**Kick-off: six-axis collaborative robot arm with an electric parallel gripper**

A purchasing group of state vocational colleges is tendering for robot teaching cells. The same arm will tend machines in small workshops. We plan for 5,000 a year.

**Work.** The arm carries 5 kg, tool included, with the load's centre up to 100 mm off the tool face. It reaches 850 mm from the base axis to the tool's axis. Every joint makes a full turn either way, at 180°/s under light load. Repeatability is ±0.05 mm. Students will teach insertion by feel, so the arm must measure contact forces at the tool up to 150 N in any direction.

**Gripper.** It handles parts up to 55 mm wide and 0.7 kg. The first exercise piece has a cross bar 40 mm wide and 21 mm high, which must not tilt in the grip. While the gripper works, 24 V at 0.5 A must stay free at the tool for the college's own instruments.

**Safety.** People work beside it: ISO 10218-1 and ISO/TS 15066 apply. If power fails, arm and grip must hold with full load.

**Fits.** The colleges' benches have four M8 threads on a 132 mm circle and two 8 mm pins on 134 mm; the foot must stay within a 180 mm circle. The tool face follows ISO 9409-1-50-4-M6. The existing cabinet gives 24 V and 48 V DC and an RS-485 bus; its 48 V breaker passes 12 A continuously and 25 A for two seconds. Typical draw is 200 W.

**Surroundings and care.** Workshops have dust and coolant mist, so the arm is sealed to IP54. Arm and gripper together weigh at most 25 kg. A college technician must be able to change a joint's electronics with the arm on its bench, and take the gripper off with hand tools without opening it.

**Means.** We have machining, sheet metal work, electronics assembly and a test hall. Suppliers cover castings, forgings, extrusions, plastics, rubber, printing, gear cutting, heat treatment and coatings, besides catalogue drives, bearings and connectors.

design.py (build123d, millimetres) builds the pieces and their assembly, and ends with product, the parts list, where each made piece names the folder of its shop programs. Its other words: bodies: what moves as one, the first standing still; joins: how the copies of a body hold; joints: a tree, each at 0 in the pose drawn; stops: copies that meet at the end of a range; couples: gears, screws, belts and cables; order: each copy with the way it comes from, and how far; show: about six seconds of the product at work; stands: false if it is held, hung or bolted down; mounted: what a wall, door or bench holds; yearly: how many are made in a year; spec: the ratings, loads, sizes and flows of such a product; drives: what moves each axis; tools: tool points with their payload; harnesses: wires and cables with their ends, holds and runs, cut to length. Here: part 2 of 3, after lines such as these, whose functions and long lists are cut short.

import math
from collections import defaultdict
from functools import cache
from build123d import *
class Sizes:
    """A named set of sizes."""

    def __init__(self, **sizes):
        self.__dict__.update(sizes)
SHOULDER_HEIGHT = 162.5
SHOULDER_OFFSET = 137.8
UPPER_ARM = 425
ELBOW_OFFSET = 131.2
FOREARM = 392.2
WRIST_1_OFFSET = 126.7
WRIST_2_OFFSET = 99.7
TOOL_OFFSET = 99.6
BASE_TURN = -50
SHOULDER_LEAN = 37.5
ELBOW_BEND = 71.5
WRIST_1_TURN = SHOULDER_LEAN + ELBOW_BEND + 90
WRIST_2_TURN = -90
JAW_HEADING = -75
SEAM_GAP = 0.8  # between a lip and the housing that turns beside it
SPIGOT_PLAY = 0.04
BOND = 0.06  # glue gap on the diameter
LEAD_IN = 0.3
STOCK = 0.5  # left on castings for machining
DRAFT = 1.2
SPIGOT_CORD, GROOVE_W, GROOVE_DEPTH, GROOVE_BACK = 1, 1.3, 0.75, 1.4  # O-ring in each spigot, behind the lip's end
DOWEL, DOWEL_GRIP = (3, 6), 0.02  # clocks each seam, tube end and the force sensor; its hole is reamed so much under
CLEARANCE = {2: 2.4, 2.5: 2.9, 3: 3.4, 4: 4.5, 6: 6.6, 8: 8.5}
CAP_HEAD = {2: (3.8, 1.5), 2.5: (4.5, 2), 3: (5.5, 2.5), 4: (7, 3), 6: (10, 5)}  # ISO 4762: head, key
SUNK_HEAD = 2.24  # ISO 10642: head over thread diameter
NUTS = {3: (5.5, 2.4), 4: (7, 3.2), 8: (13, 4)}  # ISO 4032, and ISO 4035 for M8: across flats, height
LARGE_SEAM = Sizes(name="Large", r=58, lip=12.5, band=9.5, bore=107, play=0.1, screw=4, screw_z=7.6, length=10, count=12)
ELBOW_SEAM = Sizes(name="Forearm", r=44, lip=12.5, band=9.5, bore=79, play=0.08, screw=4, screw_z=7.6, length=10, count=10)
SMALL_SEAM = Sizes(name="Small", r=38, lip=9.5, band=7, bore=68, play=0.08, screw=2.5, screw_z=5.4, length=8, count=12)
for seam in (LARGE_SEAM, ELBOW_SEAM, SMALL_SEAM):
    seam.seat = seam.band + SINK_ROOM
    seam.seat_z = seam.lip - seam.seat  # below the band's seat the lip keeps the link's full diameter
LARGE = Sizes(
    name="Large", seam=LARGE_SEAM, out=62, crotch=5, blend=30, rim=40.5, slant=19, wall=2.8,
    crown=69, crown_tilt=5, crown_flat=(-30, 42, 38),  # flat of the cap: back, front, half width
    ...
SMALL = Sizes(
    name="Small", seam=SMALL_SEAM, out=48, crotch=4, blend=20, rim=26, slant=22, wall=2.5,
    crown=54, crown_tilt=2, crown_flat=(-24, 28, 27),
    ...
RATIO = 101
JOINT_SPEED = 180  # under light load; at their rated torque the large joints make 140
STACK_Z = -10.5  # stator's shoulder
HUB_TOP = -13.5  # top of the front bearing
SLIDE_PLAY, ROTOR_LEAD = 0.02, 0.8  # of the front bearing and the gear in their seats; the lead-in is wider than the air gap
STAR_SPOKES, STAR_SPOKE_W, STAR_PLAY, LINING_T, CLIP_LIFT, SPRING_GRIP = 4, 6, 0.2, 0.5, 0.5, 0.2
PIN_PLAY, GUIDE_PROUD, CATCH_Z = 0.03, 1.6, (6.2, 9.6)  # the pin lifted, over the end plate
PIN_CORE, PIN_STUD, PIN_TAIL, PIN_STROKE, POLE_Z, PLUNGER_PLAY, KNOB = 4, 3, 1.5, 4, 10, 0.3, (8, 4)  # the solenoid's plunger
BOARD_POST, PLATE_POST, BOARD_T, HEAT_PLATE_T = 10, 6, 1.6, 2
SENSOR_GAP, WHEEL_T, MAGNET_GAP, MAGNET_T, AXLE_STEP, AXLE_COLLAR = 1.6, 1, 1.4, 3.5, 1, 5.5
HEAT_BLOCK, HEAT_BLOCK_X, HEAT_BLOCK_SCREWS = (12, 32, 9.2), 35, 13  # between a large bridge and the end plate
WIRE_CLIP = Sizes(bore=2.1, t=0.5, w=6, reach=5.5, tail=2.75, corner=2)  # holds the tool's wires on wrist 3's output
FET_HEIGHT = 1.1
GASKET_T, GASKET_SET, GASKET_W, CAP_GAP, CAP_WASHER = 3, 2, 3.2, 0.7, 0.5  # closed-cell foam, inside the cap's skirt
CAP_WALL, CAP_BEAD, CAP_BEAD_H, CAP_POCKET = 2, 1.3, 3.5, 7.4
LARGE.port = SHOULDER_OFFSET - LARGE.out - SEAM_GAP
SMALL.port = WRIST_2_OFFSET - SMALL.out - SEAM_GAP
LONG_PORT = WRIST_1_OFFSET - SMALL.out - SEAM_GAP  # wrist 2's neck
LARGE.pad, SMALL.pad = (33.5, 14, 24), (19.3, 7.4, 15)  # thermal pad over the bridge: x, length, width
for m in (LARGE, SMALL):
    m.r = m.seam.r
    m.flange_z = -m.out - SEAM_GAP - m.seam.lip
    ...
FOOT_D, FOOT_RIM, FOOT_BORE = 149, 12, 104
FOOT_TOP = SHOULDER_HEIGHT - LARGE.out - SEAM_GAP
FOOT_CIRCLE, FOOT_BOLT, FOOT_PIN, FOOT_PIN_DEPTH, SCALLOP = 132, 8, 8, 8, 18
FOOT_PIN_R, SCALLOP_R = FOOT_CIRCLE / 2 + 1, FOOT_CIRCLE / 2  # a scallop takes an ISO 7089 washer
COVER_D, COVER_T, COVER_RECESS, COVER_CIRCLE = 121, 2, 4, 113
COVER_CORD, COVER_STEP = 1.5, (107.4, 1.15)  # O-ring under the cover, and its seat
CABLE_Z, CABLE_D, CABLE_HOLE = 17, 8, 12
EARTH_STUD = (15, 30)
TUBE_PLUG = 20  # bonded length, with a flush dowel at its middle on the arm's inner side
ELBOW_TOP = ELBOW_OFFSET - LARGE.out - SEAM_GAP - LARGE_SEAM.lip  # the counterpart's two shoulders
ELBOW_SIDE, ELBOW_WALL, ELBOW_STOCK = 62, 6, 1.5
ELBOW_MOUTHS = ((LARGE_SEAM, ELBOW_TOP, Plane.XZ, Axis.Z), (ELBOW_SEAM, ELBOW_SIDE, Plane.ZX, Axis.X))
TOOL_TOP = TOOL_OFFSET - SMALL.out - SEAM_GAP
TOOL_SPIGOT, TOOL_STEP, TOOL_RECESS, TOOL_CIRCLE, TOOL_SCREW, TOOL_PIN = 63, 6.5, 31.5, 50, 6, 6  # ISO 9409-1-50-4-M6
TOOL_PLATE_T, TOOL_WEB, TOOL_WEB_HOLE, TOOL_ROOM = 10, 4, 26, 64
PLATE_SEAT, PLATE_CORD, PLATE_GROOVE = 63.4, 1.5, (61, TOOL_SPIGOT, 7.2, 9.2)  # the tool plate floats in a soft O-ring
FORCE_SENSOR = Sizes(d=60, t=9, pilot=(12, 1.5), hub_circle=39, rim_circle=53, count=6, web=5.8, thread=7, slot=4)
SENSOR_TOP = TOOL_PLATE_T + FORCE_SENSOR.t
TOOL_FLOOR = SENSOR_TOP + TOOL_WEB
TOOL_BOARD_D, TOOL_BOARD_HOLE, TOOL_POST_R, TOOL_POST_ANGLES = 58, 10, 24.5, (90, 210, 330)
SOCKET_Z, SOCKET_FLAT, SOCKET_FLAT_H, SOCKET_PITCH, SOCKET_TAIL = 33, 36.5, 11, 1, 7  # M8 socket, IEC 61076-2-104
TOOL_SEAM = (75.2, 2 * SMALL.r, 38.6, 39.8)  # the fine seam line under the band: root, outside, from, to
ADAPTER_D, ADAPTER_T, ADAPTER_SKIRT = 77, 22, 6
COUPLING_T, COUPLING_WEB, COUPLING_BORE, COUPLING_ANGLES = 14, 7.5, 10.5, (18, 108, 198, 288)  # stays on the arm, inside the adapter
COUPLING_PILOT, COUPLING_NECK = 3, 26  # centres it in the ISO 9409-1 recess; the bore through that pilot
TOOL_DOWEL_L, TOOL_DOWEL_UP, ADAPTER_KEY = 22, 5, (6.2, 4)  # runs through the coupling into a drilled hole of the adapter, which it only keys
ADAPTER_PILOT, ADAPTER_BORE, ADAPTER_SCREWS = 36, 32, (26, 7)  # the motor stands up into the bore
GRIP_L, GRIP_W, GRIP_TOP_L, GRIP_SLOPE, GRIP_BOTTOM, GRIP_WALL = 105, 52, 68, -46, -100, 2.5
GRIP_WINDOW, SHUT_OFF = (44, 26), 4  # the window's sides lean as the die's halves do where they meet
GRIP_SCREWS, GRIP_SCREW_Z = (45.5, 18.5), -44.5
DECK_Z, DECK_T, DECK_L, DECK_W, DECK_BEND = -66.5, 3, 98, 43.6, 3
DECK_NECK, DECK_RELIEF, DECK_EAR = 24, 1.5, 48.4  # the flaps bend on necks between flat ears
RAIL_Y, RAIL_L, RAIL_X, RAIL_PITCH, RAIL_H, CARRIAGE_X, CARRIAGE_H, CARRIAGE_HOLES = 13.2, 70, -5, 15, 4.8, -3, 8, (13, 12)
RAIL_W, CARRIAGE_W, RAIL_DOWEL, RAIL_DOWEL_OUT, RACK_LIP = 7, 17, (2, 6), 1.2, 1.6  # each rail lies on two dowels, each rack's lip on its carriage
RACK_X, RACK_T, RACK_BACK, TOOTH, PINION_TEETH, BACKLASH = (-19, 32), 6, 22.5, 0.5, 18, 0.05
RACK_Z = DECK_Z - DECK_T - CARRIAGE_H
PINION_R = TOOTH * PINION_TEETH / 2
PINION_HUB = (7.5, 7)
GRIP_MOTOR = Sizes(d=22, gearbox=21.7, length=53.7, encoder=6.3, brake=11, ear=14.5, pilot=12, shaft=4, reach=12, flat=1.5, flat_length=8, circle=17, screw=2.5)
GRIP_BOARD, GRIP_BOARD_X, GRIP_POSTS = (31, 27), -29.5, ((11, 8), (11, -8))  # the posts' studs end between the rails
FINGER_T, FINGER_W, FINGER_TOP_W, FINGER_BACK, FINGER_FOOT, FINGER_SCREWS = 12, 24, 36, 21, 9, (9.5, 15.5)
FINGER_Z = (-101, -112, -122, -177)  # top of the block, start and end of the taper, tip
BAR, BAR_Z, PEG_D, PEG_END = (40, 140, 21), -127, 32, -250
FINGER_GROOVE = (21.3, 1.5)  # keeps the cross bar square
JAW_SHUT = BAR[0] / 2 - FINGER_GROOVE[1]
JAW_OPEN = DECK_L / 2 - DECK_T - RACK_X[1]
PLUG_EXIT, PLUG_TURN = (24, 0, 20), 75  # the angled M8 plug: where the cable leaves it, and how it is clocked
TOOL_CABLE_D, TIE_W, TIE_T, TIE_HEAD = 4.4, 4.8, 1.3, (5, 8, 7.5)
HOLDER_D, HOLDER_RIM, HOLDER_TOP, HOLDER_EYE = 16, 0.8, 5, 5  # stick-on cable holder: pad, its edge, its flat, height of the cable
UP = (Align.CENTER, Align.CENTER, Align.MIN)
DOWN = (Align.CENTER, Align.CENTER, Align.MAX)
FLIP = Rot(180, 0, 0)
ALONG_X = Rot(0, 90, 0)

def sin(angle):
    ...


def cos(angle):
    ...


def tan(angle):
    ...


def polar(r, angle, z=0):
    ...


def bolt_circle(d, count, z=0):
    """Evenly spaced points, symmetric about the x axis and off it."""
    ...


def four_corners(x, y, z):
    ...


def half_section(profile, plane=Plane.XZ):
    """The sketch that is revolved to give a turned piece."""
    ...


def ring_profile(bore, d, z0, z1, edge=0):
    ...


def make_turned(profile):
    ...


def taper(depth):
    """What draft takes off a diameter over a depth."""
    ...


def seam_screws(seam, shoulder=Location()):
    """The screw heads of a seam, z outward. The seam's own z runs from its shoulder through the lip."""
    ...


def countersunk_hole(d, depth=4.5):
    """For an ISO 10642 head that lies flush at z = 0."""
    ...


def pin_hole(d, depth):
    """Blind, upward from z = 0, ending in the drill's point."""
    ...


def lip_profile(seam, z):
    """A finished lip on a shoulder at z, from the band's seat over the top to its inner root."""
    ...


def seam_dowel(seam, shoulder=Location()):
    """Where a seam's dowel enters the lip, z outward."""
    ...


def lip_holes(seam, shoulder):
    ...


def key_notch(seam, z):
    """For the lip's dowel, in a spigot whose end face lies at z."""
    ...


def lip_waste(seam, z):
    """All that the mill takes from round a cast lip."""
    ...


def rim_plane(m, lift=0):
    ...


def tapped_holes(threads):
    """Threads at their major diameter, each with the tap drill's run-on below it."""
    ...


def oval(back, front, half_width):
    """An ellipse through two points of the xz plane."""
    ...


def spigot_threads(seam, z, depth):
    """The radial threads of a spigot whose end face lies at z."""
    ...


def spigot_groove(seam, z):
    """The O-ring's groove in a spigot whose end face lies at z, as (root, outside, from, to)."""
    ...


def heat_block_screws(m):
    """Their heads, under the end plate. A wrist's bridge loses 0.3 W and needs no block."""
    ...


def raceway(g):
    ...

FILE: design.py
def make_wire_clip():
    """A P-clip on z = 0, its screw on the axis and its loop toward -x."""
    c = WIRE_CLIP
    with BuildPart() as clip:
        with BuildSketch(Plane.XZ):
            with Locations((-c.reach, 0)):
                Rectangle(c.reach + c.tail, 2 * c.t, align=(Align.MIN, Align.MIN))
            with Locations((-c.reach, c.bore / 2 + c.t)):
                Circle(c.bore / 2 + c.t)
                Circle(c.bore / 2, mode=Mode.SUBTRACT)
        extrude(amount=c.w / 2, both=True)
        fillet(clip.edges().filter_by(Axis.Z).group_by(Axis.X)[-1], c.corner)
        Hole(1.6)
    return clip.part


def make_block_pad():
    """As it lies squeezed between the heat block and the board."""
    with BuildPart() as pad:
        Box(*HEAT_BLOCK[:2], BOARD_POST - HEAT_BLOCK[2], align=DOWN)
    return pad.part


def make_thermal_pad(m):
    """As it lies squeezed between the switches and the heat plate."""
    with BuildPart() as pad:
        Box(*m.pad[1:], PLATE_POST - FET_HEIGHT, align=DOWN)
    return pad.part


# ================================================================== fasteners
def make_screw(kind, d, length):
    head, key = CAP_HEAD[d]
    if kind == "ISO4762":
        top, shape = d, [(d, 0), (head, 0), (head, d, d / 10), (0, d)]
    elif kind == "ISO7380":
        top, key = 0.55 * d, key - 0.5
        shape = [(d, 0), (1.9 * d, 0), (1.9 * d, d / 12), (0.9 * d, top, 0, -0.8 * d), (0, top)]
    elif kind == "ISO4026":
        top, key, shape = 0, 0.45 * d, [(d, 0), (0, 0)]
    else:
        top, key = 0, key - 0.5
        shape = [(d, (1 - SUNK_HEAD) * d / 2), (SUNK_HEAD * d, 0), (0, 0)]
    with BuildPart() as screw:
        revolve(half_section([(0, -length), (d, -length, d / 10), *shape]), Axis.Z)
        with BuildSketch(Plane.XY.offset(top)):
            RegularPolygon(key / 2, 6, major_radius=False)
        extrude(amount=-0.6 * key, mode=Mode.SUBTRACT)
    return screw.part


def standoff_depth(length):
    return min(length - 1.5, 6)


def make_standoff(length, stud):
    with BuildPart() as standoff:
        with BuildSketch():
            RegularPolygon(2.75, 6, major_radius=False)
        extrude(amount=length)
        Cylinder(1.5, stud, align=DOWN)
        with Locations((0, 0, length)):
            Hole(1.5, standoff_depth(length))
    return standoff.part


def make_nut(d):
    with BuildPart() as nut:
        with BuildSketch():
            RegularPolygon(NUTS[d][0] / 2, 6, major_radius=False)
            Circle(d / 2, mode=Mode.SUBTRACT)
        extrude(amount=NUTS[d][1])
    return nut.part


def make_pin(d, length):
    return make_turned([(0, 0), (d, 0, d / 10), (d, length, d / 10), (0, length)])


# ================================================================== foot
def foot_profile():
    shoulder, seat = FOOT_TOP - LARGE_SEAM.lip, COVER_RECESS + COVER_STEP[1]
    return [(COVER_D + 0.6, 0, LEAD_IN), (FOOT_D, 0, 0.8), (FOOT_D, FOOT_RIM), (2 * LARGE.r, shoulder + LARGE_SEAM.seat_z), *lip_profile(LARGE_SEAM, shoulder),
            (FOOT_BORE, shoulder), (FOOT_BORE, seat), (COVER_STEP[0], seat), (COVER_STEP[0], COVER_RECESS), (COVER_D + 0.6, COVER_RECESS)]


def foot_threads():
    return [(p, (0, 0, 1), 3, 7) for p in bolt_circle(COVER_CIRCLE, 6, COVER_RECESS)]


def make_foot():
    with BuildPart() as foot:
        revolve(half_section(foot_profile()), Axis.Z)
        with BuildSketch(Plane.XY.offset(FOOT_RIM)):  # scallops for the bolt heads
            with PolarLocations(SCALLOP_R + 10, 4, 45):
                SlotCenterToCenter(20, SCALLOP)
        extrude(amount=FOOT_TOP, mode=Mode.SUBTRACT)
        with Locations(*bolt_circle(FOOT_CIRCLE, 4)):
            Hole(CLEARANCE[FOOT_BOLT] / 2)
        with PolarLocations(FOOT_PIN_R, 2, 90):
            add(pin_hole(FOOT_PIN, FOOT_PIN_DEPTH), mode=Mode.SUBTRACT)
        with Locations(Pos(FOOT_D / 2, 0, CABLE_Z) * ALONG_X):
            Hole(CABLE_HOLE / 2, 30)
        add(lip_holes(LARGE_SEAM, Pos(0, 0, FOOT_TOP - LARGE_SEAM.lip)), mode=Mode.SUBTRACT)
        add(tapped_holes(foot_threads()), mode=Mode.SUBTRACT)
    return foot.part


def cover_holes():
    return [(p[:2], CLEARANCE[3]) for p, *_ in foot_threads()] + [(EARTH_STUD, 4)]


def make_foot_cover():
    with BuildPart() as cover:
        Cylinder(COVER_D / 2, COVER_T, align=UP)
        for centre, d in cover_holes():
            with Locations(centre):
                Hole(d / 2)
    return cover.part


def make_cable_bush():
    """Squeezed on the cable by its hole; the barb snaps out behind the foot's wall."""
    d, wall = CABLE_HOLE + 0.8, (FOOT_D - FOOT_BORE) / 2 + 0.5
    return make_turned([(CABLE_D, -wall - 3), (CABLE_HOLE - 1, -wall - 3), (d + 1, -wall), (d, -wall), (d, 0), (16, 0), (16, 2), (11, 7), (CABLE_D, 7)])


# ================================================================== tubes and elbow counterpart
def tube_profile(tube):
    seat = TUBE_PLUG + 1
    return [(tube.seat, 0, 0.5), (tube.d, 0), (tube.d, tube.length), (tube.seat, tube.length, 0.5), (tube.seat, tube.length - seat),
            (tube.bore, tube.length - seat - 1), (tube.bore, seat + 1), (tube.seat, seat)]


def tube_dowels(tube):
    """Where the dowels enter the tube, z outward."""
    return [Pos(tube.d / 2, 0, z) * ALONG_X for z in (TUBE_PLUG / 2, tube.length - TUBE_PLUG / 2)]


def make_tube(tube):
    with BuildPart() as pipe:
        revolve(half_section(tube_profile(tube)), Axis.Z)
        with Locations(*tube_dowels(tube)):
            Hole((DOWEL[0] - DOWEL_GRIP) / 2, DOWEL[1])
    return pipe.part


def tube_end_dowel(end):
    return Rot(0, 0, end.dowel) * Pos(end.tube.seat / 2, 0, end.length + TUBE_PLUG / 2) * ALONG_X


def tube_end_profile(end):
    seam, tube = end.seam, end.tube
    spigot, collar, plug = seam.bore - seam.play, seam.lip + SEAM_GAP, tube.seat - 2 * BOND
    mouth, inner, top = seam.bore - 2 * end.wall, tube.bore - 6, end.length + TUBE_PLUG
    return [(mouth, 0, 0.5), (spigot, 0, LEAD_IN), (spigot, collar), (2 * seam.r, collar, LEAD_IN), (2 * seam.r, collar + end.collar),
            (tube.d, end.length, 0, end.sweep), (plug, end.length), (plug, top, 0.5), (inner, top, 0.5), (inner, end.length - 1), (mouth, collar)]


def tube_end_threads(end):
    return spigot_threads(end.seam, 0, end.wall + 1.5)


def make_tube_end(end):
    with BuildPart() as ring:
        revolve(half_section(tube_end_profile(end)), Axis.Z)
        revolve(half_section(ring_profile(*spigot_groove(end.seam, 0))), Axis.Z, mode=Mode.SUBTRACT)
        add(tapped_holes(tube_end_threads(end)), mode=Mode.SUBTRACT)
        add(key_notch(end.seam, 0), mode=Mode.SUBTRACT)
        with Locations(tube_end_dowel(end)):
            Hole(DOWEL[0] / 2, DOWEL[1])
    return ring.part


@cache
def elbow_bend(wall=0):
    """A quarter bend that narrows from the elbow joint to the forearm; with a wall, the room inside."""
    sections, big, small = [], LARGE_SEAM.r - wall, ELBOW_SEAM.r - wall
    top, side = (z if wall else z + seam.seat_z for seam, z, *_ in ELBOW_MOUTHS)
    for k in range(9):
        t = k / 8
        across, down = sin(90 * (1 - t)), sin(90 * t)
        throat = (side - (side - big) * across, top - (top - small) * down)
        back = (side - (side + big) * across, top - (top + small) * down)
        sections.append(oval(back, throat, big + (small - big) * t * t * (3 - 2 * t)))
    return Solid.make_loft(sections)


@cache
def elbow_skin():
    with BuildPart(mode=Mode.PRIVATE) as skin:
        add(elbow_bend())
        for seam, z, plane, axis in ELBOW_MOUTHS:
            d, root, top = 2 * seam.r - 0.1, z + seam.seat_z, z + seam.lip + ELBOW_STOCK
            revolve(half_section([(0, root), (d, root), (d, top), (0, top)], plane), axis)
    return skin.part


@cache
def elbow_room():
    """The core, which runs out through both lips."""
    with BuildPart(mode=Mode.PRIVATE) as room:
        add(elbow_bend(ELBOW_WALL))
        for seam, z, plane, axis in ELBOW_MOUTHS:
            d, top = seam.bore - 2.4, z + seam.lip + ELBOW_STOCK
            revolve(half_section([(0, z), (d - 2, z), (d - 2, z + STOCK), (d, z + STOCK), (d, top), (0, top)], plane), axis)
    return room.part


def make_elbow_counterpart():
    with BuildPart() as elbow:
        add(elbow_skin())
        add(elbow_room(), mode=Mode.SUBTRACT)
        revolve(half_section(lip_waste(LARGE_SEAM, ELBOW_TOP)), Axis.Z, mode=Mode.SUBTRACT)
        revolve(half_section(lip_waste(ELBOW_SEAM, ELBOW_SIDE), Plane.ZX), Axis.X, mode=Mode.SUBTRACT)
        add(lip_holes(LARGE_SEAM, Pos(0, 0, ELBOW_TOP)), mode=Mode.SUBTRACT)
        add(lip_holes(ELBOW_SEAM, ALONG_X * Pos(0, 0, ELBOW_SIDE)), mode=Mode.SUBTRACT)
    return elbow.part


# ================================================================== tool flange: z = 0 on the tool face, socket and pin toward -y
def sensor_screws(circle, z):
    return [polar(circle / 2, k * 360 / FORCE_SENSOR.count, z) for k in range(FORCE_SENSOR.count)]


SENSOR_DOWELS = (0, FORCE_SENSOR.hub_circle / 2, TOOL_PLATE_T), (0, -FORCE_SENSOR.hub_circle / 2, SENSOR_TOP)


def tool_plate_profile():
    d, (pilot, high) = TOOL_SPIGOT - SPIGOT_PLAY, FORCE_SENSOR.pilot
    return [(TOOL_RECESS, 0, 0.5), (d, 0, 0.5), (d, TOOL_PLATE_T), (pilot - SPIGOT_PLAY, TOOL_PLATE_T), (pilot - SPIGOT_PLAY, TOOL_PLATE_T + high, LEAD_IN),
            (0, TOOL_PLATE_T + high), (0, TOOL_STEP), (TOOL_RECESS, TOOL_STEP)]


def tool_plate_threads():
    return ([(p, (0, 0, 1), TOOL_SCREW, TOOL_PLATE_T + 2) for p in bolt_circle(TOOL_CIRCLE, 4)]
            + [(p, (0, 0, -1), 3, FORCE_SENSOR.thread) for p in sensor_screws(FORCE_SENSOR.hub_circle, TOOL_PLATE_T)])


def make_tool_plate():
    """The tool face. It hangs on the force sensor alone."""
    with BuildPart() as plate:
        revolve(half_section(tool_plate_profile()), Axis.Z)
        revolve(half_section(ring_profile(*PLATE_GROOVE)), Axis.Z, mode=Mode.SUBTRACT)
        add(tapped_holes(tool_plate_threads()), mode=Mode.SUBTRACT)
        with Locations((0, -TOOL_CIRCLE / 2)):
            add(pin_hole(TOOL_PIN, TOOL_PIN), mode=Mode.SUBTRACT)
        with Locations(Pos(SENSOR_DOWELS[0]) * FLIP):
            add(pin_hole(DOWEL[0] - DOWEL_GRIP, 4), mode=Mode.SUBTRACT)
    return plate.part


def force_sensor_threads():
    return [(p, (0, 0, -1), 3, FORCE_SENSOR.thread) for p in sensor_screws(FORCE_SENSOR.rim_circle, SENSOR_TOP)]


def make_force_sensor():
    """Its lower face is the tool's side, its rim the arm's; the leads leave at the middle of the top."""
    s, low = FORCE_SENSOR, TOOL_PLATE_T
    with BuildPart() as sensor:
        revolve(half_section([(s.pilot[0], low, LEAD_IN), (s.d - 1, low), (s.d - 1, low + 1.2), (s.d, low + 1.2), (s.d, SENSOR_TOP, LEAD_IN),
                              (0, SENSOR_TOP), (0, low + 2), (s.pilot[0], low + 2)]), Axis.Z)
        with Locations(*sensor_screws(s.hub_circle, SENSOR_TOP)):
            CounterBoreHole(CLEARANCE[3] / 2, 3, s.t - s.web)
        with BuildSketch(*[Plane(at) for at in SENSOR_DOWELS]):  # radial slots: the pilots centre it, the dowels only clock it
            SlotOverall(s.slot, DOWEL[0], rotation=90)
        extrude(amount=(DOWEL[1] + 1) / 2, both=True, mode=Mode.SUBTRACT)
        add(tapped_holes(force_sensor_threads()), mode=Mode.SUBTRACT)
    return sensor.part


def tool_profile():
    shoulder, d, seat = TOOL_TOP - SMALL_SEAM.lip, 2 * SMALL.r, FORCE_SENSOR.d + SPIGOT_PLAY
    return [(PLATE_SEAT, TOOL_STEP, 0.6), (d, TOOL_STEP, 1), (d, shoulder + SMALL_SEAM.seat_z), *lip_profile(SMALL_SEAM, shoulder), (TOOL_ROOM, shoulder), (TOOL_ROOM, TOOL_FLOOR),
            (TOOL_WEB_HOLE, TOOL_FLOOR), (TOOL_WEB_HOLE, SENSOR_TOP), (seat, SENSOR_TOP), (seat, SENSOR_TOP - 2, LEAD_IN), (PLATE_SEAT, SENSOR_TOP - 2)]


def tool_threads():
    return [(polar(TOOL_POST_R, a, TOOL_FLOOR), (0, 0, -1), 3, TOOL_WEB + 1.5) for a in TOOL_POST_ANGLES]


TOOL_SOCKET = Pos(0, -SOCKET_FLAT, SOCKET_Z) * Rot(90, 0, 0)


def make_tool_flange():
    with BuildPart() as flange:
        revolve(half_section(tool_profile()), Axis.Z)
        revolve(half_section(ring_profile(*TOOL_SEAM)), Axis.Z, mode=Mode.SUBTRACT)
        add(tapped_holes(tool_threads()), mode=Mode.SUBTRACT)
        with Locations(*sensor_screws(FORCE_SENSOR.rim_circle, TOOL_FLOOR)):
            Hole(CLEARANCE[3] / 2)
        with Locations(SENSOR_DOWELS[1]):
            Hole((DOWEL[0] - DOWEL_GRIP) / 2)
        with Locations(TOOL_SOCKET):
            Box(40, SOCKET_FLAT_H, 5, align=UP, mode=Mode.SUBTRACT)
            Hole(4, 8)
        add(lip_holes(SMALL_SEAM, Pos(0, 0, TOOL_TOP - SMALL_SEAM.lip)), mode=Mode.SUBTRACT)
    return flange.part


def make_tool_board():
    with BuildPart() as board:
        Cylinder(TOOL_BOARD_D / 2, BOARD_T, align=UP)
        Hole(TOOL_BOARD_HOLE / 2)
        with Locations(*[polar(TOOL_POST_R, a) for a in TOOL_POST_ANGLES]):
            Hole(1.6)
    return board.part


def make_socket():
    """Eight-pin M8 panel socket; z = 0 on the panel."""
    with BuildPart() as socket:
        revolve(half_section([(0, -SOCKET_TAIL), (8, -SOCKET_TAIL, 0.5), (8, 0), (10, 0), (10, 2, LEAD_IN), (8, 2), (8, 9, 0.5), (6, 9), (6, 4), (0, 4)]), Axis.Z)
        with Locations((0, 0, 4), *bolt_circle(4, 7, 4)):
            Cylinder(0.3, 4, align=UP)
    return socket.part


def make_socket_cap():
    return make_turned([(8, 3), (10, 3, 0.5), (10, 10.5, 0.8), (0, 10.5), (0, 9), (8, 9)])


def make_plug():
    """Moulded M8 cable plug, angled, in the socket's frame; the cable leaves along x."""
    reach, _, height = PLUG_EXIT
    with BuildPart() as plug:
        add(make_turned([(8, 3), (10, 3, 0.5), (10, 13), (9, 13), (9, 14), (10, 14), (10, height + 6, 1), (0, height + 6), (0, 9), (8, 9)]))
        with Locations(Pos(0, 0, height) * ALONG_X):
            add(make_turned([(0, 0), (9, 0), (9, reach - 8), (6.5, reach), (0, reach)]))
    return plug.part


# ================================================================== gripper
def coupling_profile():
    d, pilot = TOOL_SPIGOT - 0.1, TOOL_RECESS - 0.1
    return [(ADAPTER_BORE, -COUPLING_T, 0.5), (d, -COUPLING_T, 0.5), (d, 0, 0.5), (pilot, 0), (pilot, COUPLING_PILOT, 0.5),
            (COUPLING_NECK, COUPLING_PILOT, 0.5), (COUPLING_NECK, -COUPLING_PILOT), (ADAPTER_BORE, -COUPLING_PILOT)]


def coupling_threads():
    return [(polar(TOOL_SPIGOT / 2, a, -COUPLING_T / 2), polar(-1, a), 4, 11) for a in COUPLING_ANGLES]


def make_coupling():
    with BuildPart() as coupling:
        revolve(half_section(coupling_profile()), Axis.Z)
        with Locations(*[Pos(p) * FLIP for p in bolt_circle(TOOL_CIRCLE, 4, -COUPLING_T)]):
            CounterBoreHole(CLEARANCE[TOOL_SCREW] / 2, COUPLING_BORE / 2, COUPLING_T - COUPLING_WEB)
        with Locations((0, -TOOL_CIRCLE / 2)):
            Hole((TOOL_PIN - DOWEL_GRIP) / 2)
        add(tapped_holes(coupling_threads()), mode=Mode.SUBTRACT)
    return coupling.part


def adapter_profile():
    return [(ADAPTER_BORE, -ADAPTER_T - 2, 0.5), (ADAPTER_PILOT - 0.1, -ADAPTER_T - 2, 0.5), (ADAPTER_PILOT - 0.1, -ADAPTER_T), (ADAPTER_D, -ADAPTER_T, 2.5),
            (ADAPTER_D, ADAPTER_SKIRT, 1), (TOOL_SPIGOT, ADAPTER_SKIRT, 0.5), (TOOL_SPIGOT, -COUPLING_T), (ADAPTER_BORE, -COUPLING_T)]


def adapter_threads():
    return [(p, (0, 0, 1), 4, ADAPTER_T - COUPLING_T + 1.5) for p in four_corners(*ADAPTER_SCREWS, -ADAPTER_T)]


def adapter_screws():
    """Their heads, z outward. With these four out, the closed gripper comes off the arm."""
    return [Rot(0, 0, a) * Pos(ADAPTER_D / 2, 0, -COUPLING_T / 2) * ALONG_X for a in COUPLING_ANGLES]


def make_adapter():
    with BuildPart() as adapter:
        revolve(half_section(adapter_profile()), Axis.Z)
        with Locations(*adapter_screws()):
            add(countersunk_hole(4, 8), mode=Mode.SUBTRACT)
        with Locations(Pos(0, -TOOL_CIRCLE / 2, -COUPLING_T) * FLIP):
            add(pin_hole(*ADAPTER_KEY), mode=Mode.SUBTRACT)
        add(tapped_holes(adapter_threads()), mode=Mode.SUBTRACT)
    return adapter.part


def grip_screws(z):
    return four_corners(*GRIP_SCREWS, z)


def grip_slope(side):
    """The plane of a sloping shoulder, z outward, its origin in the middle."""
    top, low = Vector(side * GRIP_TOP_L / 2, 0, -ADAPTER_T), Vector(side * (GRIP_L - taper(GRIP_SLOPE - GRIP_BOTTOM)) / 2, 0, GRIP_SLOPE)
    return Plane((top + low) / 2, (0, 1, 0), (low - top).cross(Vector(0, side, 0)))


@cache
def grip_body(wall=0):
    """The gripper's box with its sloping shoulders; with a wall, the room inside less the screw bosses."""
    with BuildPart(mode=Mode.PRIVATE) as box:
        with BuildSketch(Plane.XY.offset(GRIP_BOTTOM)):
            RectangleRounded(GRIP_L - 2 * wall, GRIP_W - 2 * wall, 4.5 - wall)
        extrude(amount=-ADAPTER_T - wall - GRIP_BOTTOM, taper=DRAFT)
        for side in (1, -1):
            split(bisect_by=grip_slope(side).offset(-wall), keep=Keep.BOTTOM)
        if wall:
            for corner in four_corners(*[v + 3 for v in GRIP_SCREWS], DECK_Z):
                with BuildSketch(Plane(corner)):
                    RectangleRounded(12.6, 12.6, 3.3)
                extrude(amount=45, taper=-DRAFT, mode=Mode.SUBTRACT)
    return box.part


@cache
def grip_windows():
    with BuildPart(mode=Mode.PRIVATE) as windows:
        with BuildSketch(Plane.YZ):
            with Locations((0, GRIP_BOTTOM)):
                Trapezoid(*GRIP_WINDOW, 90 - SHUT_OFF, align=(Align.CENTER, Align.MIN))
        extrude(amount=GRIP_L / 2 + 3, both=True)
    return windows.part


def make_gripper_housing():
    with BuildPart() as housing:
        add(grip_body())
        add(grip_body(GRIP_WALL), mode=Mode.SUBTRACT)
        add(grip_windows(), mode=Mode.SUBTRACT)
        with Locations((0, 0, -ADAPTER_T)):
            CounterSinkHole(ADAPTER_PILOT / 2, ADAPTER_PILOT / 2 + 0.5, 4, 90)
        with Locations(*four_corners(*ADAPTER_SCREWS, -ADAPTER_T)):
            Hole(CLEARANCE[4] / 2, 4)
        with Locations(*grip_screws(GRIP_SCREW_Z)):
            Cylinder(3, 15, align=UP, mode=Mode.SUBTRACT)
            Hole(CLEARANCE[3] / 2, GRIP_SCREW_Z - DECK_Z + 1)
        with Locations(grip_slope(-1)):
            Hole(4, 4)
    return housing.part


def rail_screws():
    return [(side * (RAIL_X + k * RAIL_PITCH), side * RAIL_Y) for side in (1, -1) for k in range(-2, 3)]


def rail_dowels():
    return [(side * (RAIL_X + k * RAIL_PITCH), side * (RAIL_Y + (RAIL_W + RAIL_DOWEL[0]) / 2)) for side in (1, -1) for k in (-1.5, 1.5)]


def grip_posts():
    return [(GRIP_BOARD_X + x, y) for x, y in GRIP_POSTS]


def deck_threads():
    return ([((x, y, DECK_Z), (0, 0, -1), 3, DECK_T + 1.5) for x, y, *_ in grip_screws(0) + grip_posts()]
            + [((x, y, DECK_Z), (0, 0, -1), 2, DECK_T + 1.5) for x, y in rail_screws()])


def make_deck():
    with BuildPart() as deck:
        with BuildSketch(Plane.XZ):
            for inset, mode in ((0, Mode.ADD), (DECK_T, Mode.SUBTRACT)):
                with Locations((0, DECK_Z - inset)):
                    RectangleRounded(DECK_L - 2 * inset, 80, DECK_BEND + DECK_T - inset, align=(Align.CENTER, Align.MAX), mode=mode)
        extrude(amount=DECK_W / 2, both=True)
        split(bisect_by=Plane.XY.offset(GRIP_BOTTOM))
        cut = DECK_BEND + DECK_T + DECK_RELIEF
        with Locations(*four_corners(DECK_L / 2, DECK_W / 2, DECK_Z)):
            Box(2 * cut, DECK_W - DECK_NECK, 2 * cut, mode=Mode.SUBTRACT)
        with BuildSketch(Plane.XY.offset(DECK_Z)):  # ears
            Rectangle(2 * DECK_EAR, DECK_W)
            Rectangle(DECK_L, DECK_NECK + 2 * DECK_T, mode=Mode.SUBTRACT)
        extrude(amount=-DECK_T)
        with Locations((0, 0, DECK_Z)):
            Hole(GRIP_MOTOR.pilot / 2)
            with PolarLocations(GRIP_MOTOR.circle / 2, 2):
                Hole(CLEARANCE[GRIP_MOTOR.screw] / 2)
            with Locations(*rail_dowels()):
                Hole((RAIL_DOWEL[0] - DOWEL_GRIP) / 2)
        add(tapped_holes(deck_threads()), mode=Mode.SUBTRACT)
    return deck.part


def rail_section(play=0):
    half = RAIL_W / 2
    side = [(half, 0), (half, -2.6), (half - 0.6, -3.2), (half, -3.8), (half, -RAIL_H - play)]
    return [(y + play, z) for y, z in side[::-1]] + [(-y - play, z) for y, z in side]


def make_rail():
    """Miniature rail, size 7, hanging from z = 0."""
    with BuildPart() as rail:
        with BuildSketch(Plane.YZ):
            Polygon(*rail_section(), align=None)
        extrude(amount=RAIL_L / 2, both=True)
        with Locations(*[Pos(k * RAIL_PITCH, 0, -RAIL_H) * FLIP for k in range(-2, 3)]):
            CounterBoreHole(1.2, 2.1, 2.3)
    return rail.part


def carriage_threads():
    return [((i * CARRIAGE_HOLES[0] / 2, j * CARRIAGE_HOLES[1] / 2, -CARRIAGE_H), (0, 0, 1), 2, 2.5) for i in (1, -1) for j in (1, -1)]


def make_carriage():
    with BuildPart() as carriage:
        with BuildSketch(Plane.YZ):
            with Locations((0, -CARRIAGE_H)):
                Rectangle(CARRIAGE_W, CARRIAGE_H - 1.5, align=(Align.CENTER, Align.MIN))
            Polygon(*rail_section(0.03), align=None, mode=Mode.SUBTRACT)
        extrude(amount=15.4, both=True)
        add(tapped_holes(carriage_threads()), mode=Mode.SUBTRACT)
    return carriage.part


def rack_threads():
    return [((x, RAIL_Y, 0), (0, 0, -1), 3, RACK_T + 1.5) for x in FINGER_SCREWS]


def rack_holes():
    return [(CARRIAGE_X + x, RAIL_Y + y) for (x, y, _), *_ in carriage_threads()]


def rack_gaps():
    step = math.pi * TOOTH
    return [(k + 0.5) * step for k in range(math.ceil(RACK_X[0] / step), math.floor(RACK_X[1] / step))]


def make_rack():
    tip, root = PINION_R - TOOTH, PINION_R + 1.25 * TOOTH
    with BuildPart() as rack:
        with BuildSketch():
            with Locations((RACK_X[0], tip)):
                Rectangle(RACK_X[1] - RACK_X[0], RACK_BACK - tip, align=(Align.MIN, Align.MIN))
            with Locations(*[(x, tip) for x in rack_gaps()]):
                Trapezoid(math.pi * TOOTH / 2 + 2 * TOOTH * tan(20) + BACKLASH, root - tip, 70, align=(Align.CENTER, Align.MIN), mode=Mode.SUBTRACT)
            with Locations(*rack_holes()):
                Circle(CLEARANCE[2] / 2, mode=Mode.SUBTRACT)
        extrude(amount=-RACK_T)
        with Locations((RACK_X[0], RACK_BACK)):
            Box(RACK_X[1] - RACK_X[0], RACK_BACK - RAIL_Y - CARRIAGE_W / 2, RACK_LIP, align=(Align.MIN, Align.MAX, Align.MIN))
        add(tapped_holes(rack_threads()), mode=Mode.SUBTRACT)
    return rack.part


def shaft_section(play=0):
    """The gear motor's shaft with its flat."""
    with BuildSketch(mode=Mode.PRIVATE) as section:
        Circle((GRIP_MOTOR.shaft + play) / 2)
        split(bisect_by=Plane.YZ.offset(GRIP_MOTOR.flat + play / 2), keep=Keep.BOTTOM)
    return section.sketch


def make_gripper_motor_shaft():
    with BuildPart() as shaft:
        extrude(shaft_section(), GRIP_MOTOR.flat_length)
        with Locations((0, 0, GRIP_MOTOR.flat_length)):
            Cylinder(GRIP_MOTOR.shaft / 2, GRIP_MOTOR.reach, align=UP)
    return shaft.part


def make_pinion():
    base, root, tip = PINION_R * cos(20), PINION_R - 1.25 * TOOTH, PINION_R + TOOTH

    def half_tooth(r):
        rolled = math.acos(min(base / r, 1))
        return math.degrees((math.pi * TOOTH / 2 - BACKLASH) / (2 * PINION_R) + tan(20) - math.radians(20) - math.tan(rolled) + rolled)

    with BuildPart() as pinion:
        with BuildSketch():
            with BuildLine():
                for k in range(PINION_TEETH):
                    a, step = k * 360 / PINION_TEETH, 360 / PINION_TEETH
                    for side in (1, -1):
                        Line(*[polar(r, a + side * half_tooth(r)) for r in (root, base)])
                        ThreePointArc(*[polar(r, a + side * half_tooth(r)) for r in (base, PINION_R, tip)])
                    Line(polar(tip, a - half_tooth(tip)), polar(tip, a + half_tooth(tip)))
                    Line(polar(root, a + half_tooth(root)), polar(root, a + step - half_tooth(root)))
            make_face()
        extrude(amount=-RACK_T)
        Cylinder(PINION_HUB[0] / 2, PINION_HUB[1], align=UP)
        extrude(shaft_section(SPIGOT_PLAY), PINION_HUB[1], both=True, mode=Mode.SUBTRACT)
    return pinion.part


def grip_motor_threads():
    return [(polar(GRIP_MOTOR.circle / 2, angle), (0, 0, 1), GRIP_MOTOR.screw, 4) for angle in range(0, 360, 90)]


def make_gripper_motor():
    g = GRIP_MOTOR
    top = g.length + g.encoder + g.brake
    with BuildPart() as motor:
        revolve(half_section([(g.shaft + 0.1, -2), (g.pilot - 0.05, -2), (g.pilot - 0.05, 0), (g.d, 0, LEAD_IN), (g.d, g.gearbox), (g.d - 0.1, g.gearbox),
                              (g.d - 0.1, top - g.brake), (g.d - 2, top - g.brake), (g.d - 2, top, 0.5), (0, top), (0, 8.1), (g.shaft + 0.1, 8.1)]), Axis.Z)
        with Locations((-g.ear / 2, 0, g.length)):  # the encoder's ear, where the leads leave
            Box(g.ear, 8, g.encoder - 1, align=UP)
        add(tapped_holes(grip_motor_threads()), mode=Mode.SUBTRACT)
    return motor.part


def make_finger():
    top, (block, wide, narrow, tip), inner = RACK_Z - RACK_T, FINGER_Z, PINION_R + 2
    half, top_half = FINGER_W / 2, FINGER_TOP_W / 2
    with BuildPart() as finger:
        with BuildSketch(Plane.YZ.offset(BAR[0] / 2)) as blade:
            Polygon((-half, tip), (half, tip), (half, narrow), (top_half, wide), (top_half, block), (FINGER_BACK, top - FINGER_FOOT), (FINGER_BACK, top),
                    (inner, top), (inner, top - FINGER_FOOT), (0, block), (-top_half, block), (-top_half, wide), (-half, narrow), align=None)
            fillet(blade.vertices().group_by(Axis.Y)[0], 3)
        extrude(amount=FINGER_T)
        with BuildSketch(Plane.XZ):  # the pad, with a groove for the cross bar
            Polygon((JAW_SHUT, narrow), (JAW_SHUT, tip + 3), (BAR[0] / 2, tip + 3), (BAR[0] / 2, narrow + 2), align=None)
            with Locations((BAR[0] / 2, BAR_Z - BAR[2] / 2)):
                Trapezoid(FINGER_GROOVE[0] + 2 * FINGER_GROOVE[1] * tan(15), FINGER_GROOVE[1], 75, rotation=-90, align=(Align.CENTER, Align.MAX), mode=Mode.SUBTRACT)
        extrude(amount=half, both=True)
        with Locations((BAR[0] / 2, inner, top)):  # the foot, under its own rack
            Box(BAR[0] / 2 - FINGER_SCREWS[0] + 3.7, FINGER_BACK - inner, FINGER_FOOT, align=(Align.MAX, Align.MIN, Align.MAX))
        with Locations(*[(x, RAIL_Y, top) for x in FINGER_SCREWS]):
            Hole(CLEARANCE[3] / 2, FINGER_FOOT)
    return finger.part


def make_gripper_board():
    with BuildPart() as board:
        Box(*GRIP_BOARD, BOARD_T, align=UP)
        with Locations(*GRIP_POSTS):
            Hole(1.6)
    return board.part


def make_workpiece():
    with BuildPart() as work:
        with Locations((0, 0, BAR_Z)):
            Box(*BAR, align=DOWN)
            Cylinder(PEG_D / 2, BAR_Z - PEG_END, align=DOWN)
        chamfer(work.edges().sort_by(Axis.Z)[0], 1.5)
    return work.part


def tie_eye(t):
    """Where the gripper's cable crosses a tube; z runs along the cable."""
    return Pos(t.r + TOOL_CABLE_D / 2 + TIE_T + 0.3, 0, 0) * Rot(t.skew - 90, 0, 0)


def holder_eye(h):
    return Pos(h.r + HOLDER_EYE, 0, 0) * Rot(h.skew - 90, 0, 0)


def cable_strap():
    return make_turned(ring_profile(TOOL_CABLE_D, TOOL_CABLE_D + 2 * TIE_T, -TIE_W / 2 + 0.2, TIE_W / 2 - 0.2))


def make_cable_tie(t, eye=True):
    """One loop round the tube; with an eye, a second one round the gripper's cable."""
    with BuildPart() as tie:
        revolve(half_section(ring_profile(2 * t.r, 2 * (t.r + TIE_T), -TIE_W / 2, TIE_W / 2)), Axis.Z)
        if eye:
            with Locations(tie_eye(t)):
                add(cable_strap())
        with Locations((-t.r - TIE_HEAD[0] / 2 - 0.3, 0, 0)):
            Box(*TIE_HEAD)
    return tie.part

def make_cable_holder(h):
    """A round pad whose tape follows the housing, with a strap round the gripper's cable."""
    flat = HOLDER_EYE - TOOL_CABLE_D / 2 - 0.6
    with BuildPart() as holder:
        with Locations(Pos(h.r, 0, 0) * ALONG_X):
            add(make_turned([(0, -2), (HOLDER_D, -2), (HOLDER_D, HOLDER_RIM), (HOLDER_TOP, flat), (0, flat)]))
        Cylinder(h.r, 2 * HOLDER_D, rotation=(0, 0, 180), mode=Mode.SUBTRACT)
        with Locations(holder_eye(h)):
            add(cable_strap())
    return holder.part


# ================================================================== where the axes lie
AXIS_1 = Pos(0, 0, SHOULDER_HEIGHT) * Rot(0, 0, BASE_TURN)
AXIS_2 = AXIS_1 * Pos(SHOULDER_OFFSET, 0, 0) * ALONG_X * Rot(0, 0, 180 + SHOULDER_LEAN)
AXIS_3 = AXIS_2 * Pos(UPPER_ARM, 0, 0) * Rot(0, 0, 180)
ELBOW = AXIS_3 * Pos(0, 0, -ELBOW_OFFSET) * Rot(0, 0, 180 + ELBOW_BEND)
AXIS_4 = ELBOW * Pos(FOREARM, 0, 0) * Rot(0, 180, 0)
AXIS_5 = AXIS_4 * Rot(0, 0, WRIST_1_TURN) * Pos(0, 0, -WRIST_1_OFFSET) * Rot(0, -90, 0)
AXIS_6 = AXIS_5 * Rot(0, 0, WRIST_2_TURN) * Pos(0, 0, -WRIST_2_OFFSET) * Rot(0, -90, 0)
TOOL = Pos((AXIS_6 * Pos(0, 0, -TOOL_OFFSET)).position) * Rot(0, 0, JAW_HEADING)

# Each joint: its module, and the links that carry its housing and its output. Base and shoulder stand on their outputs.
JOINTS = [
    Sizes(name="base", m=LARGE, frame=AXIS_1, port=LARGE.port, piece="Large housing", case="shoulder link", output="foot", sense=-1),
    Sizes(name="shoulder", m=LARGE, frame=AXIS_2, port=LARGE.port, piece="Large housing", case="upper arm", output="shoulder link", sense=-1),
    Sizes(name="elbow", m=LARGE, frame=AXIS_3, port=LARGE.port, piece="Large housing", case="upper arm", output="forearm", sense=1),
    Sizes(name="wrist 1", m=SMALL, frame=AXIS_4, port=SMALL.port, piece="Small housing", case="forearm", output="wrist 1 link", sense=1),
    Sizes(name="wrist 2", m=SMALL, frame=AXIS_5, port=LONG_PORT, piece="Long small housing", case="wrist 1 link", output="wrist 2 link", sense=1),
    Sizes(name="wrist 3", m=SMALL, frame=AXIS_6, port=SMALL.port, piece="Small housing", case="wrist 2 link", output="tool", sense=1),
]
BASE, SHOULDER, ELBOW_JOINT, WRIST_1, WRIST_2, WRIST_3 = JOINTS
for j in JOINTS:
    j.port_seam = j.frame * ALONG_X * Pos(0, 0, j.port - j.m.seam.lip)
BASE.output_seam, SHOULDER.output_seam, ELBOW_JOINT.output_seam = Pos(0, 0, FOOT_TOP - LARGE_SEAM.lip), BASE.port_seam, ELBOW * Pos(0, 0, ELBOW_TOP)
WRIST_1.output_seam, WRIST_2.output_seam, WRIST_3.output_seam = WRIST_2.port_seam, WRIST_3.port_seam, TOOL * Pos(0, 0, TOOL_TOP - SMALL_SEAM.lip)

# ================================================================== the copies, with their links, joins and order
places, bodies, joins, joints, couples, drives, stops = defaultdict(list), defaultdict(list, foot=[]), [], [], [], [], []


def fit(piece, body, place):
    """Notes one more copy of a piece, and gives its name."""
    places[piece].append(place)
    bodies[body].append(f"{piece}-{len(places[piece])}")
    return bodies[body][-1]


def point(frame, *xyz):
    return [round(v, 4) for v in (frame * Pos(*xyz)).position]


def way(frame, *xyz):
    return [round(v, 7) for v in (frame * Pos(*xyz)).position - frame.position]


def put(names, frame, sense=1, travel=40):
    """A step of the order: the copies come along the frame's z."""
    return {"put": [names] if isinstance(names, str) else names, "from": way(frame, 0, 0, sense), "travel": travel}


def group(name, steps, frame, sense=1, travel=40):
    return [{"group": name, "steps": steps}, put("@" + name, frame, sense, travel)]


def hinge(name, on, moves, frame, **more):
    return {"name": name, "type": "hinge", "on": on, "moves": moves, "at": point(frame, 0, 0, 0), "axis": way(frame, 0, 0, 1), **more}


def seal_spigot(seam, body, shoulder):
    return {"put": [fit(f"{seam.name} spigot O-ring", body, shoulder * Pos(0, 0, seam.lip - GROOVE_BACK))], "in_place": "opened"}


def press_dowel(host, body, mouth, dowel_out=0):
    """A dowel that is pressed into its host, against the mouth's z."""
    dowel = fit("Dowel 3x6", body, mouth * Pos(0, 0, dowel_out - DOWEL[1]))
    joins.append([dowel, host, "press"])
    return put(dowel, mouth, travel=30)


def close_seam(seam, body, shoulder):
    """The radial screws of a seam, and the band that is stretched over them."""
    steps = [put(fit(f"Seam screw M{seam.screw}x{seam.length}", body, head), head, travel=20) for head in seam_screws(seam, shoulder)]
    return steps + [{"put": [fit(f"{seam.name} seam band", body, shoulder * Pos(0, 0, seam.lip - seam.band))], "in_place": "opened"}]


def build_joint(j):
    """One servo module, complete, with the steps of its cap kept apart."""
    m, frame, gear, bearing = j.m, j.frame, j.m.gear, j.m.bearing
    case, output, rotor, pin = j.case, j.output, f"{j.name} rotor", f"{j.name} brake pin"
    turned = j.output_seam * Pos(0, 0, -m.flange_z)  # the output's frame, clocked by the lip that it is screwed into

    def own(piece, body, z=0, xy=(0, 0), turn=0):
        return fit(f"{m.name} {piece}", body, (turned if body == output else frame) * Pos(*xy, z) * Rot(0, 0, turn))

    def at(r, angle, z):
        return frame * Rot(0, 0, angle) * Pos(r, 0, z) * Rot(0, 0, 30)

    def on_posts(piece, z, angles=m.post_angles):
        return [fit(piece, case, at(m.post_r, a, z)) for a in angles]

    front_z, pin_at = HUB_TOP - bearing.w, frame * Rot(0, 0, m.pin_angle) * Pos(m.pin_r, 0, 0)
    j.housing, j.stator, washer = fit(j.piece, case, frame), own("stator", case, STACK_Z), own("wave washer", case, front_z - bearing.spring)
    shaft, magnets = own("motor shaft", rotor), own("rotor", rotor, STACK_Z)
    front, rear = ([own("bearing inner ring", rotor, z), own("bearing outer ring", case, z)] for z in (front_z, m.rear_z))
    end_plate, collar = own("end plate", case), own("brake collar", rotor)
    star = own("brake star", f"{j.name} star", m.star_z, turn=m.pin_angle + 180 / STAR_SPOKES)
    linings = [own("brake lining", rotor, z) for z in (m.star_z + m.brake.t, m.star_z - LINING_T)]
    spring, circlip, wheel = own("brake spring", rotor, m.spring_z), own("brake circlip", rotor, m.clip_z), own("code wheel", rotor)
    output_ring, nose_seal = fit(f"{m.name} output encoder ring", output, frame * Pos(0, 0, m.magnet_z)), own("shaft seal", output, m.nose_z)
    set_screw = frame * Pos((m.axle[0] - AXLE_STEP - SLIDE_PLAY) / 2 + 6, 0, m.magnet_z + MAGNET_T / 2) * ALONG_X
    hat, spline, cam, seal = own("flexspline", case), own("circular spline", output), own("wave generator", rotor), own("rotary seal", case, 0.5 - m.out)
    flange, axle, slide_ring = own("output flange", output), own("hollow axle", output), own("slide ring", output, -m.out - SEAM_GAP)
    j.board = own("drive board", case, m.board_z)
    solenoid, catch = fit("Brake solenoid", case, pin_at * Pos(0, 0, m.board_z + BOARD_T)), fit(f"{m.name} brake pin", pin, pin_at * Pos(0, 0, m.plate_z))
    plunger, guide = fit("Solenoid plunger", pin, pin_at * Pos(0, 0, m.plate_z + CATCH_Z[1])), fit(f"{m.name} pin guide", case, pin_at * Pos(0, 0, m.plate_z))
    j.heat_plate, pad = own("heat plate", case, m.heat_z), own("thermal pad", case, m.heat_z, (m.pad[0], 0))
    on_end_plate, on_flange, gear_screw = [put(guide, frame)], [], f"Cap screw M{gear.screw}x{gear.screw_length}"
    if m is LARGE:
        block, thin_pad = (fit(piece, case, frame * Pos(HEAT_BLOCK_X, 0, z)) for piece, z in (("Heat block", m.plate_z), ("Heat block pad", m.board_z)))
        on_end_plate += [put(block, frame), put([fit("Countersunk screw M3x16", case, frame * head) for head in heat_block_screws(m)], frame, -1), put(thin_pad, frame)]
        joins.append([thin_pad, block, "glue"])
    flange_screws = [turned * Rot(0, 0, (k + 0.5) * 360 / gear.count) * Pos(gear.out_circle / 2, 0, m.floor_z) * FLIP for k in range(gear.count)]
    if j is WRIST_3:
        j.clip, flange_screws[0] = flange_screws[0], flange_screws[0] * Pos(0, 0, 2 * WIRE_CLIP.t)
        on_flange.append(put(fit("Wire clip", output, j.clip), frame, -1))
    on_plate, over_posts = [], []
    for r, angle, length in m.cap_screws:
        post = fit(f"Standoff M3x{length}", case, at(r, angle, m.heat_top))
        if r == m.post_r:
            over_posts.append(post)
        else:  # where the cap is low, its post stands further in, on a nut
            on_plate += [put(post, frame), put(fit("Nut M3", case, at(r, angle, m.heat_z) * FLIP), frame, -1)]
            over_posts += on_posts("Button screw M3x5", m.heat_top, [angle])
    joins.extend([[j.stator, j.housing, "glue"], [magnets, shaft, "glue"], [front[0], shaft, "press"], [rear[0], shaft, "press"], [guide, end_plate, "press"],
                  [collar, shaft, "press"], [circlip, collar, "snap"], [rear[1], end_plate, "glue"], [wheel, collar, "glue"], [cam, shaft, "press"],
                  [seal, j.housing, "press"], [nose_seal, flange, "press"], [axle, flange, "glue"], [solenoid, j.board, "solder"], [pad, j.heat_plate, "glue"]])
    j.steps = [
        {"put": [j.housing]}, press_dowel(j.housing, case, seam_dowel(m.seam, j.port_seam)), put(j.stator, frame, 1, 90), put(washer, frame, 1, 100),
        *group(f"{j.name} motor shaft", [{"put": [shaft]}, put(magnets, frame, -1, 80), put(front, frame, -1, 60), put(rear, frame)], frame, 1, 140),
        *group(f"{j.name} end plate", [{"put": [end_plate]}, *on_end_plate], frame, 1, 70),
        put(on_posts("Cap screw M3x12", m.plate_z, m.plate_angles), frame, 1, 70), put(on_posts("Long standoff M3x10", m.plate_z), frame, 1, 70),
        *group(f"{j.name} clutch", [{"put": [collar]}, *[put(piece, frame, -1) for piece in (linings[0], star, linings[1], spring, circlip)], put(wheel, frame)], frame, 1, 60),
        put([hat, spline, cam], frame, -1, 60),
        put([fit(gear_screw, case, frame * Pos(p) * FLIP) for p in bolt_circle(gear.circle, gear.count, gear.seat - gear.ring)], frame, -1, 60),
        put(seal, frame, -1), put(slide_ring, frame, -1),
        *group(f"{j.name} output", [{"put": [flange]}, put(nose_seal, frame), put(axle, frame, -1, 130), seal_spigot(m.seam, output, j.output_seam)], frame, -1, 130),
        *on_flange, put([fit(gear_screw, output, head) for head in flange_screws], frame, -1),
        *group(f"{j.name} drive", [{"put": [j.board]}, put([solenoid, plunger], frame), put(catch, frame, -1)], frame, 1, 60),
        put(on_posts("Standoff M3x6", m.board_z + BOARD_T), frame, 1, 50), put(output_ring, frame), put(fit("Set screw M2x6", output, set_screw), set_screw, travel=12),
        *group(f"{j.name} heat plate", [{"put": [j.heat_plate]}, put(pad, frame, -1), *on_plate], frame),
        put(over_posts, frame)]
    gasket_x, heads = (GASKET_SET + CAP_GAP) / 2 * tan(m.slant), [at(r, a, m.heat_top + post + CAP_WALL) for r, a, post in m.cap_screws]
    j.cap_steps = [
        put(fit(f"{m.name} cap gasket", case, frame * rim_plane(m).location * Pos(gasket_x, 0, (GASKET_SET - GASKET_T) / 2)), frame, 1, 60), put(own("cap", case), frame, 1, 60),
        put([fit("Sealing washer M3", case, head) for head in heads], frame), put([fit("Button screw M3x8", case, head * Pos(0, 0, CAP_WASHER)) for head in heads], frame)]
    joints.extend([
        hinge(j.name, *(case, output)[::j.sense], frame * Pos(0, 0, raceway(gear)[1][1]), range=[-360, 360]), hinge(rotor, case, rotor, frame),
        hinge(f"{j.name} clutch", rotor, f"{j.name} star", frame * Pos(0, 0, m.star_z), holds_by=[linings[1], star]),
        {**hinge(pin, case, pin, pin_at * Pos(0, 0, m.board_z)), "type": "slide", "range": [-PIN_STROKE, 0], "holds_by": [solenoid, plunger]}])
    stops.extend({"joint": pin, "at": end, "between": [plunger, solenoid]} for end in (0, -PIN_STROKE))
    couples.append({"follows": rotor, "drive": j.name, "ratio": j.sense * RATIO, "between": [cam, spline], "unit": True})
    drives.append({"joint": j.name, "by": [j.stator, magnets], "rated": m.rated, "peak": m.peak, "speed": JOINT_SPEED, "brake": True})


def build_tube(name, body, start, finish, tube, ends):
    """A tube with its two bonded and dowelled ends; start and finish are their spigots' faces."""
    (first, near), (last, far) = ends
    root = start * Pos(0, 0, near.length)
    a, middle, b = fit(first, body, start), fit(name, body, root), fit(last, body, finish)
    joins.extend([[a, middle, "glue"], [b, middle, "glue"]])
    return group(name.lower(), [{"put": [middle]}, put(a, start, -1), put(b, start), *[press_dowel(middle, body, root * mouth, -0.05) for mouth in tube_dowels(tube)],
                                seal_spigot(near.seam, body, start), seal_spigot(far.seam, body, finish)], start)


def build_tool_flange():
    """The force sensor with the tool plate under it, screwed into the flange, and the tool board above."""
    plate, flange, board_z = fit("Tool plate", "tool", TOOL), fit("Tool flange", "tool", TOOL), TOOL_FLOOR + PLATE_POST

    def screws(piece, points):
        return put([fit(piece, "tool", TOOL * Pos(p)) for p in points], TOOL, 1, 50)

    return group("tool flange", [
        {"put": [flange]}, press_dowel(flange, "tool", seam_dowel(SMALL_SEAM, WRIST_3.output_seam)), press_dowel(flange, "tool", TOOL * Pos(SENSOR_DOWELS[1]) * FLIP, DOWEL[1] / 2),
        *group("force sensor", [
            {"put": [plate]}, press_dowel(plate, "tool", TOOL * Pos(SENSOR_DOWELS[0]), DOWEL[1] / 2),
            {"put": [fit("Tool plate O-ring", "tool", TOOL * Pos(0, 0, sum(PLATE_GROOVE[2:]) / 2))], "in_place": "opened"}, put(fit("Force sensor", "tool", TOOL), TOOL),
            screws("Cap screw M3x12", sensor_screws(FORCE_SENSOR.hub_circle, TOOL_PLATE_T + FORCE_SENSOR.web))], TOOL, -1),
        screws("Cap screw M3x10", sensor_screws(FORCE_SENSOR.rim_circle, TOOL_FLOOR)),
        screws("Short standoff M3x6", [polar(TOOL_POST_R, a, TOOL_FLOOR) for a in TOOL_POST_ANGLES]), put(fit("Tool board", "tool", TOOL * Pos(0, 0, board_z)), TOOL),
        screws("Button screw M3x5", [polar(TOOL_POST_R, a, board_z + BOARD_T) for a in TOOL_POST_ANGLES]),
        put(fit("M8 socket", "tool", TOOL * TOOL_SOCKET), TOOL * TOOL_SOCKET)], TOOL, -1)


def build_jaw(name, frame):
    """Rail, carriage, rack and finger of one jaw."""
    under = DECK_Z - DECK_T
    guide = [fit("Jaw rail", "tool", frame * Pos(RAIL_X, RAIL_Y, under)), fit("Jaw carriage", name, frame * Pos(CARRIAGE_X, RAIL_Y, under))]
    rail = [fit("Cap screw M2x5", "tool", frame * Pos(x, y, under - RAIL_H + 2.3) * FLIP) for x, y in rail_screws() if y > 0]
    rack = [fit("Cap screw M2x8", name, frame * Pos(x, y, RACK_Z - RACK_T) * FLIP) for x, y in rack_holes()]
    finger = [fit("Cap screw M3x14", name, frame * Pos(x, RAIL_Y, RACK_Z - RACK_T - FINGER_FOOT) * FLIP) for x in FINGER_SCREWS]
    joints.append({"name": name, "type": "slide", "on": "tool", "moves": name, "at": point(frame, CARRIAGE_X, RAIL_Y, under - RAIL_H),
                   "axis": way(frame, 1, 0, 0), "range": [-JAW_SHUT, JAW_OPEN]})
    screwing = [put(names, frame, -1) | {"aside": {guide[1]: way(frame, x, 0, 0)}} for names, x in ((rail[:3], 17), (rail[3:], -17))]
    hung = [put(names, frame, -1) for names in (fit("Jaw rack", name, frame * Pos(0, 0, RACK_Z)), rack, fit("Finger", name, frame), finger)]
    return [put(guide, frame, -1), *screwing], hung[:2], hung[2:]


def build_gripper():
    board_z = DECK_Z + PLATE_POST
    motor = [fit("Gripper motor", "tool", TOOL * Pos(0, 0, DECK_Z)), fit("Gripper motor shaft", "pinion", TOOL * Pos(0, 0, DECK_Z - GRIP_MOTOR.reach))]
    front, rear = build_jaw("front jaw", TOOL), build_jaw("rear jaw", TOOL * Rot(0, 0, 180))
    dowels = [fit("Rail dowel", "tool", TOOL * Pos(x, y, DECK_Z - DECK_T - RAIL_DOWEL_OUT)) for x, y in rail_dowels()]
    works = [
        {"put": [fit("Gripper deck", "tool", TOOL)]}, put(dowels, TOOL), put(motor, TOOL),
        put([fit("Cap screw M2.5x6", "tool", TOOL * Pos(p[0], 0, DECK_Z - DECK_T) * FLIP) for p, *_ in grip_motor_threads()[::2]], TOOL, -1),
        *front[0], *rear[0], put(fit("Pinion", "pinion", TOOL * Pos(0, 0, RACK_Z)), TOOL, -1), *front[1], *rear[1], *front[2], *rear[2],
        put([fit("Short standoff M3x6", "tool", TOOL * Pos(x, y, DECK_Z)) for x, y in grip_posts()], TOOL),
        put(fit("Gripper board", "tool", TOOL * Pos(GRIP_BOARD_X, 0, board_z)), TOOL),
        put([fit("Button screw M3x5", "tool", TOOL * Pos(x, y, board_z + BOARD_T)) for x, y in grip_posts()], TOOL)]
    joins.extend([["Pinion-1", motor[1], "glue"], ["Tool dowel-1", "Gripper coupling-1", "press"], *[[dowel, "Gripper deck-1", "press"] for dowel in dowels]])
    joints.append(hinge("pinion", "tool", "pinion", TOOL * Pos(0, 0, DECK_Z), range=[-math.degrees(JAW_OPEN / PINION_R), math.degrees(JAW_SHUT / PINION_R)]))
    for k, jaw in enumerate(("front jaw", "rear jaw"), 1):
        couples.append({"follows": jaw, "drive": "pinion", "ratio": -math.radians(PINION_R), "between": [f"Jaw rack-{k}", "Pinion-1"]})
    drives.append({"joint": "pinion", "by": motor, "rated": 0.25, "peak": 0.25, "speed": 540, "brake": True})  # the bridge limits the current: 25 N a jaw
    gripper = [
        {"put": [fit("Gripper housing", "tool", TOOL)]}, put(fit("M8 socket", "tool", GRIP_SOCKET), GRIP_SOCKET),
        put(fit("Socket nut", "tool", GRIP_SOCKET * Pos(0, 0, -GRIP_WALL) * FLIP), GRIP_SOCKET, -1, 20), put(fit("Gripper adapter", "tool", TOOL), TOOL),
        put([fit("Cap screw M4x10", "tool", TOOL * Pos(p) * Pos(0, 0, -GRIP_WALL) * FLIP) for p, *_ in adapter_threads()], TOOL, -1, 100),
        *group("gripper works", works, TOOL, -1, 110),
        put([fit("Cap screw M3x25", "tool", TOOL * Pos(p)) for p in grip_screws(GRIP_SCREW_Z)], TOOL, 1, 80)]
    dowel = fit("Tool dowel", "tool", TOOL * Pos(0, -TOOL_CIRCLE / 2, TOOL_DOWEL_UP - TOOL_DOWEL_L))
    return [
        *group("coupling", [{"put": [fit("Gripper coupling", "tool", TOOL)]}, put(dowel, TOOL)], TOOL, -1),
        put([fit("Cap screw M6x16", "tool", TOOL * Pos(p) * FLIP) for p in bolt_circle(TOOL_CIRCLE, 4, -COUPLING_WEB)], TOOL, -1),
        *group("gripper", gripper, TOOL, -1), *[put(fit("Countersunk screw M4x16", "tool", TOOL * head), TOOL * head, travel=20) for head in adapter_screws()]]


for j in JOINTS:
    build_joint(j)
FLOOR = Location()
COVER_Z = COVER_RECESS - COVER_T
CABLE_BUSH = Pos(FOOT_D / 2, 0, CABLE_Z) * ALONG_X
FORE_START = ELBOW * ALONG_X * Pos(0, 0, ELBOW_SIDE)
GRIP_SOCKET = TOOL * grip_slope(-1).location
GRIP_PLUG = GRIP_SOCKET * Rot(0, 0, PLUG_TURN)
